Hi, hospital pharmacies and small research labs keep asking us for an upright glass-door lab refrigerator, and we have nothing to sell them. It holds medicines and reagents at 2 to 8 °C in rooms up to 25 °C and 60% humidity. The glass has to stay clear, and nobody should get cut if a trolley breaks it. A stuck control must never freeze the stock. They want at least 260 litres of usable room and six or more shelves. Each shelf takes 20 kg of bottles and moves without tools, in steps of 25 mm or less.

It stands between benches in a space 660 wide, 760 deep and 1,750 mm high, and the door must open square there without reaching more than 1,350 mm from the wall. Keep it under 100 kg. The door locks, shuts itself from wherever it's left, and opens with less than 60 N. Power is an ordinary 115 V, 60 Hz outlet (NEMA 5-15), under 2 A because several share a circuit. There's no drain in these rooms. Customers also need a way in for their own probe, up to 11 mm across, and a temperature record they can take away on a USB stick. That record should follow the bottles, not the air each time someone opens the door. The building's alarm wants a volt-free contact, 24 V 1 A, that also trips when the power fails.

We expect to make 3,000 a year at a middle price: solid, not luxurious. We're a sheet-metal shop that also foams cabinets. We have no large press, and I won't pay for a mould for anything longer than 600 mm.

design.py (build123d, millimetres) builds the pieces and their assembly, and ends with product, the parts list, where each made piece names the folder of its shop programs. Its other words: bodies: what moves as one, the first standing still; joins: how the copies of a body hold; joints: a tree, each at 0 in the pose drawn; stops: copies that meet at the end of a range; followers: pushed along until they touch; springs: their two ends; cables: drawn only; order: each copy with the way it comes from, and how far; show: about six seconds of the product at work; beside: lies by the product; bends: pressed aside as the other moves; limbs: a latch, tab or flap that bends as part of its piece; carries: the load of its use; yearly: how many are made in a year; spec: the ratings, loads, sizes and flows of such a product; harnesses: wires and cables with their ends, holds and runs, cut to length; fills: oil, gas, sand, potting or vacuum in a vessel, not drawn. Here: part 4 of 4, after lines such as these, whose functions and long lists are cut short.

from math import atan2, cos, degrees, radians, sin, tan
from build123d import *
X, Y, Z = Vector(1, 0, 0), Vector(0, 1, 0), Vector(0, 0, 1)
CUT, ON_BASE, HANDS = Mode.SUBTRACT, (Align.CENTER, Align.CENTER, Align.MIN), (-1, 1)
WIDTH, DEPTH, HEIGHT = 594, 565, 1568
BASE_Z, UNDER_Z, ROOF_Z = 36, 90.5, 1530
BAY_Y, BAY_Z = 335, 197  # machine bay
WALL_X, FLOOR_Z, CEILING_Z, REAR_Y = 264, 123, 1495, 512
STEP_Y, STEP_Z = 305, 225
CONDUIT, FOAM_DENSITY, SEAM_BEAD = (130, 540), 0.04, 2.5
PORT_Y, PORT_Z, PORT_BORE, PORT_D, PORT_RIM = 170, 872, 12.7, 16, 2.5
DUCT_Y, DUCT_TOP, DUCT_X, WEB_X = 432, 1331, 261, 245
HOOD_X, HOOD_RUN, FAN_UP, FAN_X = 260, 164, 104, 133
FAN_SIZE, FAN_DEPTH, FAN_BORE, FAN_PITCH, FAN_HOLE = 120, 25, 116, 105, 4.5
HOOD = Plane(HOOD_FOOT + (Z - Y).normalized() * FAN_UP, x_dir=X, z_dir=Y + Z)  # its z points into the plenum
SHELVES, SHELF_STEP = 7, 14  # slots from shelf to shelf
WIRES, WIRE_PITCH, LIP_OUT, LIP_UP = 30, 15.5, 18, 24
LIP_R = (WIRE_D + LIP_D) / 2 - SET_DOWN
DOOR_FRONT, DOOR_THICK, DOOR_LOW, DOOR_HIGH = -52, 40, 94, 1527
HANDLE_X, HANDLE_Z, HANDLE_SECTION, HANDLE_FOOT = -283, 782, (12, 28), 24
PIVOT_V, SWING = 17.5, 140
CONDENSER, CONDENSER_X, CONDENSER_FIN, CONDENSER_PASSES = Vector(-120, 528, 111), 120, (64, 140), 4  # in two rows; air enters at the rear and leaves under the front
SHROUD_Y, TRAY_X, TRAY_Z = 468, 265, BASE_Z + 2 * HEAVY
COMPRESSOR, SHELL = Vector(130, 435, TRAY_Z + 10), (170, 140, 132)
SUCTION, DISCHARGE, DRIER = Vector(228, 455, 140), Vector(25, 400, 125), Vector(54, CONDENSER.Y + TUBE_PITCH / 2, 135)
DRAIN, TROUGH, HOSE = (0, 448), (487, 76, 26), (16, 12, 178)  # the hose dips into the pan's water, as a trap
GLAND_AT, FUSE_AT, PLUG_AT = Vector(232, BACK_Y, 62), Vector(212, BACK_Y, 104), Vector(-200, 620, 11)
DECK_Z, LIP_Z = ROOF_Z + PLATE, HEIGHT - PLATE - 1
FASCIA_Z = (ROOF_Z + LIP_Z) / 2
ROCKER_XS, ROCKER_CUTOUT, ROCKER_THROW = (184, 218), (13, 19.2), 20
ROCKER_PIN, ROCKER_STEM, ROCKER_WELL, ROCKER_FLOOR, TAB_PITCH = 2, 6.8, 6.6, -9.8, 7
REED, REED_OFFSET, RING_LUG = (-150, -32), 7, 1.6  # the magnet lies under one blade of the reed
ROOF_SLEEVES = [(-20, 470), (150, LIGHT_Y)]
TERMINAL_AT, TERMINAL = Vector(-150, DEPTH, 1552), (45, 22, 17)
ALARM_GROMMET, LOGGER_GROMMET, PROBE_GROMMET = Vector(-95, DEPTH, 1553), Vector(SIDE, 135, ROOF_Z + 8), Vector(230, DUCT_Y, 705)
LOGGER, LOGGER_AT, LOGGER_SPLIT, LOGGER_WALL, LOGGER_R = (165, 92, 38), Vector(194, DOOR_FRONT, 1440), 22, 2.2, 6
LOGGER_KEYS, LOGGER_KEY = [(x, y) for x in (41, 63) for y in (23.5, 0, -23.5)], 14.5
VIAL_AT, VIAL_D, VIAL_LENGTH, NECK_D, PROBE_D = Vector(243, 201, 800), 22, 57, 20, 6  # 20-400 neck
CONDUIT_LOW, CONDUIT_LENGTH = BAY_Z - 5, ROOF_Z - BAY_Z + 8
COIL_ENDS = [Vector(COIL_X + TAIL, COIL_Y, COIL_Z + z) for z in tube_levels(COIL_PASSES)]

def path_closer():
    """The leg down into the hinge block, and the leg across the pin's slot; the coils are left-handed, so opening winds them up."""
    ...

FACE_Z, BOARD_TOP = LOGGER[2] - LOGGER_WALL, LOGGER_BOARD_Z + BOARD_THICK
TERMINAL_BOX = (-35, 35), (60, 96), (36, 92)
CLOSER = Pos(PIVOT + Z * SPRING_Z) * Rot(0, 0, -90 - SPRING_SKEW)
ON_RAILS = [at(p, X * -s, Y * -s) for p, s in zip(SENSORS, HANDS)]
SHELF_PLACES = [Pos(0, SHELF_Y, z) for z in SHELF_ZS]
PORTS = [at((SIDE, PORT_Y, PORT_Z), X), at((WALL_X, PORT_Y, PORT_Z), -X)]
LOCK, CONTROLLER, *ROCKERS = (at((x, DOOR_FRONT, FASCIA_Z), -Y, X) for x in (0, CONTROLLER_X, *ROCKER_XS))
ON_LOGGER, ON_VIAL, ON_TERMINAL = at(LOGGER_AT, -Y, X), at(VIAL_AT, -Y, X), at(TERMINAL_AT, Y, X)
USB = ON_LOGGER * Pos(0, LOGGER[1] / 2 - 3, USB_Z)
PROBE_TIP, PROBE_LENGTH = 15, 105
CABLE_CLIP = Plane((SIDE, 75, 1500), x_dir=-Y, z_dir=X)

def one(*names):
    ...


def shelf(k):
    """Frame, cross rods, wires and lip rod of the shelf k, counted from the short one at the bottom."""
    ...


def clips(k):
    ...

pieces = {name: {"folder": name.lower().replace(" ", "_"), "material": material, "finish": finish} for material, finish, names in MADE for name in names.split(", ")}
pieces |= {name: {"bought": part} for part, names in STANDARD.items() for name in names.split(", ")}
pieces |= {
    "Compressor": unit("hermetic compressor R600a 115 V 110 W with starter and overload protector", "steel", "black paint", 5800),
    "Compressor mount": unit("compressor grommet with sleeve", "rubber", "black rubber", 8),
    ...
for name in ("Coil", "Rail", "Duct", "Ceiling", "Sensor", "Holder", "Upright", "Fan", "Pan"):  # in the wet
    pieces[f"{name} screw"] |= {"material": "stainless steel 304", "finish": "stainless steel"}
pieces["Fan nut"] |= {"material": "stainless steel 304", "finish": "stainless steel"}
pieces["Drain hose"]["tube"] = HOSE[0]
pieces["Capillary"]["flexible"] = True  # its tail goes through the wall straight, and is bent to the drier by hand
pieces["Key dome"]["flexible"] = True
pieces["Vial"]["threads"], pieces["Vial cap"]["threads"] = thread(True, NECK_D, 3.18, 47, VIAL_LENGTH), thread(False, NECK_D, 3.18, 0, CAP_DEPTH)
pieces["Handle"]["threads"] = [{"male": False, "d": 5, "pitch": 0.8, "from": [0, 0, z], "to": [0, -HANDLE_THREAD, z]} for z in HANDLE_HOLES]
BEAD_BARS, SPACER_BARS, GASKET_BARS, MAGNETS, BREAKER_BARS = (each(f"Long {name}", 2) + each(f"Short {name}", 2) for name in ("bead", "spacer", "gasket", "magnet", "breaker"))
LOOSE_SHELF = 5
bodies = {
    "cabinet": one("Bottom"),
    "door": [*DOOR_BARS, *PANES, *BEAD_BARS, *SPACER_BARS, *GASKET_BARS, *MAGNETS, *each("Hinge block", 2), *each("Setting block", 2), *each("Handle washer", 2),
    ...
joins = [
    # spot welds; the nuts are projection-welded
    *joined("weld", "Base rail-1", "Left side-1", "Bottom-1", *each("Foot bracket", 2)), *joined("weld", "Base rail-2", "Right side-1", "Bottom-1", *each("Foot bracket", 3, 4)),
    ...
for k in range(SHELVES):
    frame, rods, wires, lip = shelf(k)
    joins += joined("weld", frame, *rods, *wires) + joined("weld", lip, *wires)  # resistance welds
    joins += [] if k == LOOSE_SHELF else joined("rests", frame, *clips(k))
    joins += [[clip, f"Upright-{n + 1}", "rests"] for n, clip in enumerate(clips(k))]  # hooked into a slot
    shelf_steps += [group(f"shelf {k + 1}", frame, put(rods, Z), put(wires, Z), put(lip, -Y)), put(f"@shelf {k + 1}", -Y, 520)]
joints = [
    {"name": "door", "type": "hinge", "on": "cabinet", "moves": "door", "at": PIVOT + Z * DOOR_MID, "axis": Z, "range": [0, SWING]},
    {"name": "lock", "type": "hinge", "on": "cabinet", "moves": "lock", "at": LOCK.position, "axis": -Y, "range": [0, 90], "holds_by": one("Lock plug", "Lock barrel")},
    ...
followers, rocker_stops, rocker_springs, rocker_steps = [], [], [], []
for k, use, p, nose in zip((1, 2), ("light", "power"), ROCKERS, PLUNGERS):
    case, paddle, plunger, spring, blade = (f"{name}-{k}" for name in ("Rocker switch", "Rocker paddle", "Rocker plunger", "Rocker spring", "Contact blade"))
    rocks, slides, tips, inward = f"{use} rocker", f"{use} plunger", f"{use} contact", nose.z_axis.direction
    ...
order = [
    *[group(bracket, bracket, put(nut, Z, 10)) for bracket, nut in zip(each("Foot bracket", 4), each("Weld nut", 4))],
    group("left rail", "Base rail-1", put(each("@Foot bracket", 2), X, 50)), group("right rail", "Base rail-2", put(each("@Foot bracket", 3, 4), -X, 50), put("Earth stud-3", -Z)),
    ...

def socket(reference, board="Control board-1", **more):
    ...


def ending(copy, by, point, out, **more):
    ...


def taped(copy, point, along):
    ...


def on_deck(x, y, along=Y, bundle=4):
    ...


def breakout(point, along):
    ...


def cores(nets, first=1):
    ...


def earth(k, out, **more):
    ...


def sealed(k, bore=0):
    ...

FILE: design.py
def paired(other, point, out, by="JST SM 2", **more):
    """One half of an inline plug, at which a part comes off for service."""
    return {"by": by, "at": point, "out": out, "row": Z if by.startswith("M8") else Y, "mates": other, **more}


def rocker_tabs(k):
    return ending(f"Rocker switch-{k + 1}", "spade 4.8", (ROCKER_XS[k], DOOR_FRONT + 12, FASCIA_Z), Y, row=Z, pitch=TAB_PITCH)


BOX = COMPRESSOR + tuple(sum(limits) / 2 for limits in TERMINAL_BOX)  # three harnesses end here; wires of one net share a terminal inside
REAR_SLEEVE, LIGHT_SLEEVE = (Vector(*p, CEILING_Z) for p in ROOF_SLEEVES)
OUT_OF_SLEEVE = REAR_SLEEVE + (10, -25, 58)
FAN_PLUGS, SENSOR_PLUGS = [Vector(x, 428, 1425) for x in (-45, 30)], [Vector(x, 495, 1365) for x in (-75, 15)]
PROBE_PLUG, LAMP_PLUG = Vector(WALL_X - 8, 345, PROBE_GROMMET.Z), Vector(105, 40, DECK_Z + 8)
SIDES, SENSED = ("left", "right"), ("AIR", "LIMIT")
harnesses = [
    {"name": "Mains cord", "after": "@condensing unit",
     "ends": {"plug": ending("Mains plug-1", "mould", PLUG_AT + X * 20, X), "strip": {"by": "strip", "at": GLAND_AT - Y * 16, "along": -Y},
              "fuse": ending("Fuse holder-1", "spade 4.8", FUSE_AT - Y * 22, -Y, row=Z, pitch=7),
              "box": ending("Compressor-1", "screw", BOX + X * 35, X, row=Z, pitch=8), "earth": earth(1, -Y), "shell": earth(3, (-0.7, 0.7, 0), after="Tray screw-4")},
     "holds": {"gland": {"by": "Cord gland-1", "at": GLAND_AT + Y * 8, "along": -Y}, "split": breakout(GLAND_AT + (-8, -36, 8), (-0.7, -0.5, 0.5)), "tee": breakout((200, 514, 92), (-0.5, 0, 0.87))},
     "runs": [["plug", 1510, (80, 620, 4), (130, 665, 4), (80, 710, 4), (-200, 710, 4), (-250, 755, 4), (-200, 800, 4), (160, 800, 4), (228, 720, 10), (232, 640, 45), "gland", 24, "strip"],
              {"via": ["strip", 25, "split", 38, "tee", 43, "box"], "cover": "sleeve"}, ["tee", 28, "fuse"], ["split", 48, "earth"], ["split", 85, (252, 510, 55), "shell"]],
     "cables": [{"kind": "3x1.0 mains cord", "d": 7.4, "from": "plug", "to": "strip", "cores": [["L_IN", "1", "1", "black", 1.4], ["N", "2", "2", "white", 1.4], ["PE", "3", "3", "green", 0]]}],
     "wires": [["L_IN", "strip.1", "fuse.1", "1 mm2 black", 1.4], ["L", "fuse.2", "box.1", "1 mm2 black", 1.4], ["N", "strip.2", "box.2", "1 mm2 white", 1.4],
               ["PE", "strip.3", "earth.1", "1 mm2 green"], ["PE", "earth.1", "box.3", "1 mm2 green"], ["PE", "box.3", "shell.1", "1 mm2 green"]]},
    {"name": "Condenser fan", "after": "@condensing unit",
     "ends": {"fan": ending("Condenser fan-1", "lead", (CONDENSER.X + 40, SHROUD_Y - 10, CONDENSER.Z + FAN_SIZE / 2), Z), "box": ending("Compressor-1", "screw", BOX - X * 35, -X, row=Z, pitch=8)},
     "holds": {"a": taped("Bottom-1", (-30, 464, BAY_Z - 2.2), X), "b": taped("Bottom-1", (40, 475, BAY_Z - 2.2), X)},
     "runs": [{"via": ["fan", 65, "a", 75, "b", 120, (66, 505, 150), "box"], "cover": "sleeve"}],
     "wires": [["COMP", "fan.1", "box.1", "AWG22 black", 0.15], ["N", "fan.2", "box.2", "AWG22 white", 0.15]]},
    {"name": "Cabinet mains", "after": "@deck",
     "ends": {"box": ending("Compressor-1", "screw", BOX + Z * 28, Z, row=X, pitch=8), "board": socket("J1"), "rocker": rocker_tabs(1),
              "earth": earth(2, (-0.7, 0.7, 0)), "lid": earth(4, -X)},
     "holds": {"a": on_deck(150, 455, (0.3, -0.95, 0), 6), "split": breakout((170, 390, DECK_Z + 6), (0.3, -0.95, 0)), "tee": breakout((185, 315, DECK_Z + 8), -Y), "b": on_deck(ROCKER_XS[1], 200, -Y), "c": on_deck(ROCKER_XS[1], 40, -Y)},
     "runs": [{"via": ["box", 1550, (*CONDUIT, CONDUIT_LOW), (*CONDUIT, ROOF_Z + 8), (135, 520, FASCIA_Z + 5), "a"], "cover": "sleeve"},
              ["a", 75, "split", 80, "tee", 80, "board"], ["split", 95, "earth"], ["split", 260, (205, 440, FASCIA_Z), (170, 545, FASCIA_Z + 5), "lid"], ["tee", 125, "b", 165, "c", 75, "rocker"]],
     "wires": [["L", "box.1", "rocker.1", "AWG18 black", 1.4], ["L_SW", "rocker.2", "board.3", "AWG18 brown", 1.4], ["N", "box.2", "board.1", "AWG18 white", 0.3],
               ["COMP", "board.5", "box.3", "AWG18 red", 1.2], ["PE", "box.4", "earth.1", "AWG18 green"], ["PE", "earth.1", "lid.1", "AWG18 green"]]},
    {"name": "Chamber fans", "after": "Sensor screw-2",
     "ends": {"board": socket("J2", after="@deck"), **{side: paired(f"Fan {side}.plug", p, Z, keyed="they may be swapped") for side, p in zip(SIDES, FAN_PLUGS)}},
     "holds": {"tee": breakout((-25, 462, 1475), -Y - Z), "seal": sealed(0), "a": on_deck(60, 380, (0.5, -0.87, 0)) | {"after": "@deck"}},
     "runs": [["left", 60, "tee"], ["right", 85, "tee"], {"via": ["tee", 60, sealed(0)["at"] - Z * 30, "seal", 150, OUT_OF_SLEEVE - X * 8, "a", 150, "board"], "cover": "sleeve"}],
     "wires": [[net, f"{side}.{pin}", f"board.{pin + 2 * k}", f"AWG24 {colour}", 0.17] for k, side in enumerate(SIDES) for pin, net, colour in ((1, "+12V", "red"), (2, "GND", "black"))]},
    *[{"name": f"Fan {side}", "after": "@hood",
       "ends": {"fan": ending(f"Chamber fan-{k}", "lead", HOOD.from_local_coords((s * (FAN_X - FAN_SIZE / 2), 40, 13)), X * -s), "plug": paired(f"Chamber fans.{side}", p, -Z)},
       "runs": [["fan", 110, "plug"]], "wires": [[net, f"fan.{pin}", f"plug.{pin}", f"AWG24 {colour}", 0.17] for pin, net, colour in ((1, "+12V", "red"), (2, "GND", "black"))]}
      for k, side, s, p in zip((1, 2), SIDES, HANDS, FAN_PLUGS)],
    {"name": "Sensors", "after": "Sensor screw-2",
     "ends": {"board": socket("J3", after="@deck", fitted_in_place=True), "probe": paired("Probe.plug", PROBE_PLUG, Y, "M8 4", after="@vial", fitted_in_place=True),
              **{side: paired(f"Sensor {side}.plug", p, Z, keyed="each lead reaches only its own") for side, p in zip(SIDES, SENSOR_PLUGS)}},
     "holds": {"grommet": {"by": "Duct grommet-1", "at": PROBE_GROMMET, "along": Y, "after": "Duct grommet-1"}, "b": taped("Duct rail-2", (WEB_X - 3.2, 458, 830), Z),
               "c": taped("Liner-1", (100, REAR_Y - 2.2, 1360), (-0.5, 0, 0.87)), "tee": breakout((-12, 482, 1450), Z), "seal": sealed(0, 1), "d": on_deck(20, 380, (0.4, -0.9, 0), 7) | {"after": "@deck"}},
     "runs": [["probe", 65, "grommet", 150, "b", 580, (215, 470, 1100), "c", 155, "tee"], ["left", 110, "tee"], ["right", 85, "tee"],
              ["tee", 85, sealed(0, 1)["at"] - Z * 42, "seal", 120, OUT_OF_SLEEVE, "d", 155, "board"]],
     "cables": [*[{"kind": "2x0.14 white cable", "d": 3, "from": side, "to": "board", "cores": cores(f"{net} GND", pin)} for side, net, pin in zip(SIDES, SENSED, (1, 7))],
                {"kind": "4x0.14 white cable", "d": 4, "from": "probe", "to": "board", "cores": cores("PROBE GND LOG_T LOG_RET", 3)}]},
    *[{"name": f"Sensor {side}", "after": "Sensor screw-2",
       "ends": {"sensor": ending(f"Air sensor-{k}", "lead", (place * Pos(0, 29, 3)).position, Z), "plug": paired(f"Sensors.{side}", p, -Z)},
       "holds": {"a": taped("Liner-1", (p.X + s * 55, REAR_Y - 1.7, 1310), X * -s)}, "runs": [["sensor", length, "a", 85, "plug"]],
       "cables": [{"kind": "2x0.14 white cable", "d": 3, "from": "sensor", "to": "plug", "cores": cores(f"{net} GND")}]}
      for k, side, s, net, place, p, length in zip((1, 2), SIDES, HANDS, SENSED, ON_RAILS, SENSOR_PLUGS, (165, 220))],
    {"name": "Probe", "after": "@vial",
     "ends": {"probe": ending("Glycol probe-1", "lead", VIAL_AT - Y * (PROBE_TIP + PROBE_LENGTH), -Y), "plug": paired("Sensors.probe", PROBE_PLUG, -Y, "M8 4")},
     "holds": {"a": taped("Right liner-1", (WALL_X - 2.2, 170, PROBE_GROMMET.Z), Y)},
     "runs": [["probe", 210, (243, 52, 765), (244, 85, 715), "a", 158, (244, 278, PROBE_GROMMET.Z), "plug"]],
     "cables": [{"kind": "4x0.14 white cable", "d": 4, "from": "probe", "to": "plug", "cores": cores("PROBE GND LOG_T LOG_RET")}]},
    {"name": "Light", "after": "@deck",
     "ends": {"board": socket("J7"), "rocker": rocker_tabs(0), "lamp": paired("Lamp.plug", LAMP_PLUG, -X)},
     "holds": {"tee": breakout((72, 75, DECK_Z + 8), -Y)},
     "runs": [["board", 65, "tee", 200, (90, 15, DECK_Z + 8), (175, 5, FASCIA_Z - 3), "rocker"], ["tee", 47, "lamp"]],
     "wires": [["+12V", "board.1", "rocker.1", "AWG22 red", 0.33], ["LAMP", "rocker.2", "lamp.1", "AWG22 orange", 0.33], ["GND", "lamp.2", "board.2", "AWG22 black", 0.33]]},
    {"name": "Lamp", "after": "@deck", "ends": {"lamp": ending("LED light-1", "lead", LIGHT_SLEEVE, Z), "plug": paired("Light.lamp", LAMP_PLUG, X)},
     "holds": {"seal": sealed(1)}, "runs": [["lamp", 34, "seal", 60, LIGHT_SLEEVE + Z * 52, "plug"]],
     "wires": [["LAMP", "lamp.1", "plug.1", "AWG22 orange", 0.33], ["GND", "lamp.2", "plug.2", "AWG22 black", 0.33]]},
    {"name": "Display", "after": "@deck", "ends": {"display": socket("J1", "Display board-1"), "board": socket("J6")}, "holds": {"a": on_deck(45, 50)}, "runs": [["display", 120, "a", 95, "board"]],
     "wires": [[net, f"display.{a}", f"board.{b}", f"AWG26 {colour}", amps] for net, a, b, colour, amps in cores("+5V GND SDA SCL KEYS")]},
    {"name": "Door switch", "after": "@deck", "ends": {"reed": ending("Door switch-1", "lead", (REED[0] + REED_OFFSET + 14, REED[1], DECK_Z + 3), X), "board": socket("J5")},
     "holds": {"a": on_deck(-30, 40, X + Y, 2)}, "runs": [["reed", 133, "a", 120, "board"]],
     "wires": [[net, f"reed.{a}", f"board.{b}", f"AWG26 {colour}", amps] for net, a, b, colour, amps in cores("DOOR GND")]},
    {"name": "Alarm", "after": "Earth nut-2",
     "ends": {"board": socket("J4"), **{name: ending("Alarm terminal-1", "fork M3", TERMINAL_AT + (s * 8.8, 8, -5.5), -Z, row=Y) for name, s in (("common", 1), ("contact", -1))}},
     "holds": {"a": on_deck(-50, 380, (-0.5, 0.87, 0)), "split": breakout(ALARM_GROMMET + (-4, 16, -14), (-0.2, 0.2, -1))},
     "runs": [["board", 175, "a", 265, (-130, 470, FASCIA_Z), ALARM_GROMMET - Y * 15, ALARM_GROMMET + Y * 4, "split", 90, (-122, 578, 1505), "common"], ["split", 120, (-135, 578, 1496), "contact"]],
     "wires": [["ALARM_COM", "board.1", "common.1", "AWG22 brown", 1], ["ALARM_NC", "board.3", "contact.1", "AWG22 white", 1]]},
    {"name": "Logger", "after": "Earth nut-2",
     "ends": {"board": socket("J8", fitted_in_place=True), "logger": socket("J1", "Logger board-1", after="@logger")},
     "holds": {"a": on_deck(170, 105, X), "b": {"by": "Cable clip-1", "at": CABLE_CLIP.from_local_coords((0, 0, 3)), "along": CABLE_CLIP.y_dir, "after": "@logger"}},
     "runs": [["board", 105, "a", 225, LOGGER_GROMMET - X * 20, LOGGER_GROMMET + X * 4, LOGGER_GROMMET + (14, -25, -8), "b", 224, (304, 30, 1425), (305, -66, 1409), "logger"]],
     "cables": [{"kind": "4x0.14 white cable", "d": 3, "from": "board", "to": "logger", "cores": [[*core[:4], amps] for core, amps in zip(cores("+5V GND LOG_T LOG_RET"), (0.2, 0.2, 0, 0))]}]},
]

CLOSER_TIPS = [(CLOSER * Pos(leg @ end)).position for leg, end in zip(path_closer(), (0, 1))]
GRIP, KEY = (HANDLE_X, DOOR_FRONT - 42, HANDLE_Z), LOGGER_KEYS[1]
CLOSING, PULL = ["Closer spring-1", *MAGNETS, one("Stop plate", "Thrust washer")], "worked; the magnets' pull is a usual value"
acts = [
    {"act": "turn the key", "joint": "lock", "from": 0, "to": 90, "grip": "Lock plug-1", "at": LOCK.position - Y * 3.5, "by": ["wafers of the bought lock"], "curve": [[0, 150], [5, 100], [85, 100], [90, 150]]},
    {"act": "door", "joint": "door", "from": 0, "to": SWING, "grip": "Handle-1", "at": GRIP, "by": CLOSING, "curve": [[0, 35], [0.5, 12], [2, 2], [SWING, 2.9]], "source": PULL},
    {"act": "drawer", "joint": "shelf", "from": 0, "to": 430, "grip": shelf(LOOSE_SHELF)[3], "at": SHELF_PLACES[LOOSE_SHELF].position + (0, -LIP_OUT - LIP_R, LIP_UP),
     "by": [[shelf(LOOSE_SHELF)[0], clip] for clip in clips(LOOSE_SHELF)], "curve": [[0, 4], [5, 3], [430, 3]], "source": "worked"},
    {"act": "let the door close", "joint": "door", "from": SWING, "to": 0, "grip": "Handle-1", "at": GRIP, "by": CLOSING, "curve": [[SWING, -1.7], [2, -0.8], [0.5, -11], [0, -33]], "source": PULL},
    {"act": "click the light's rocker", "joint": "light rocker", "from": 0, "to": ROCKER_THROW, "grip": "Rocker paddle-1", "at": ROCKERS[0].position + (0, -5, 6),
     "by": ["Rocker spring-1", one("Rocker plunger", "Contact blade")], "curve": [[0, 4.6], [7, 3.9], [10, 1.8], [13, -0.2], [ROCKER_THROW, -1.1]], "source": "worked"},
    {"act": "key press", "joint": "key", "from": 0, "to": 4, "grip": "Logger keypad-1", "at": (ON_LOGGER * Pos(*KEY, LOGGER[2] + 1.5)).position, "by": ["Key dome-2", "Logger keypad-1"],
     "curve": [[0, 0], [1.3, 0.1], [3.5, 3], [3.6, 2], [4, 2.8]], "source": "worked"},
    {"act": "pull the USB drive", "joint": "usb drive", "from": 0, "to": 18, "grip": "USB drive-1", "at": USB.position + Z * 14, "by": ["contact springs of the socket"], "curve": [[0, 12], [9, 8], [12, 0.1], [18, 0.1]]},
    {"act": "pull the port's cap", "joint": "port cap", "from": 0, "to": 10, "grip": "Port cap-1", "at": PORTS[0].position + (PORT_RIM + 1, 0, 9.4), "by": [one("Port cap", "Port sleeve")], "curve": [[0, 12], [6, 2], [7, 0], [10, 0]]},
]
spec = {
    "size": [WIDTH, None, HEIGHT], "grams": 98000, "volts": 115, "watts": 160, "range_c": [2, 8], "acts": [{"source": "usual value"} | act for act in acts],
    "mates": [["Vial-1", "20-400 neck"], ["Vial cap-1", "20-400 cap"]], "wetted": one("Vial", "Septum", "Glycol probe"), "meets": ["water", "ethanol", "glycol"],
    "loads": [{"on": "Handle-1", "newtons": 150, "way": -Y, "at": GRIP}, {"in": "Condenser hairpin-1", "bar": 10}],
    "flows": [{"of": "water", "bar": 0, "in": (*DRAIN, STEP_Z), "out": (*DRAIN, STEP_Z - HOSE[2]), "bore": 8},
              {"of": "refrigerant", "bar": 10, "in": DISCHARGE, "out": DRIER - Z * 30, "bore": 4},  # the capillary leads from this flow to the next
              {"of": "refrigerant", "bar": 2, "in": COIL_ENDS[0] - X * 20, "out": SUCTION, "bore": 4}],
}
product = {
    "name": "Upright glass-door laboratory refrigerator, 12 cu ft", "yearly": 3000,
    "pieces": pieces, "bodies": bodies, "joins": joins, "joints": joints, "followers": followers, "order": order, "harnesses": harnesses,
    "stops": [{"joint": "door", "at": 0, "between": ["Long gasket-1", "Left side-1"]}, {"joint": "door", "at": SWING, "between": one("Stop plate", "Stop block")}, *rocker_stops],
    "bends": [*map(list, zip(GASKET_BARS, BREAKER_BARS)), ["Key dome-2", "Logger keypad-1"], ["Retaining dot-2", "Logger keypad-1"]],  # the gasket's lip, and what lies under the key
    "springs": [{"copy": "Closer spring-1", "from": ["door", CLOSER_TIPS[0]], "to": ["cabinet", CLOSER_TIPS[1]]}, *rocker_springs],
    "limbs": [{"name": "key", "of": "Logger keypad-1", "box": [(KEY[0] - 8, KEY[1] - 8, BOARD_TOP), (KEY[0] + 8, KEY[1] + 8, LOGGER[2] + 2)],
               "at": (ON_LOGGER * Pos(KEY[0], KEY[1] + 11, FACE_Z)).position, "axis": X, "range": [0, 4]}],
    "cables": [{"d": 2, "finish": "white plastic", "through": [["cabinet", (p.position + (s * 1, 0, -11)), -Z], ["cabinet", p.position + (s * 6, 0, -32), X * s], [body, p.position + (s * 4, 0, -9.5), Z]]}
               for p, s, body in zip(PORTS, (1, -1), ("port cap", "cabinet"))],
    "carries": [{"on": shelf(k)[2], "newtons": 235} for k in range(SHELVES)],
    "fills": [{"in": "Vial-1", "of": "glycol", "litres": 0.012}],
    "beside": one("Mains plug"), "spec": spec,
    "show": [{"light": True, "seconds": 0.8}, {"move": {"left rotor": 1080, "right rotor": 1080, "condenser rotor": 1080}, "seconds": 1.2, "steady": True},
             {"move": {"door": 90}, "seconds": 1.5}, {"move": {"shelf": 140}, "seconds": 0.6}, {"move": {"shelf": 0}, "seconds": 0.6},
             {"move": {"door": 0}, "seconds": 1.5}, {"move": {"lock": 90}, "seconds": 0.5}],
}
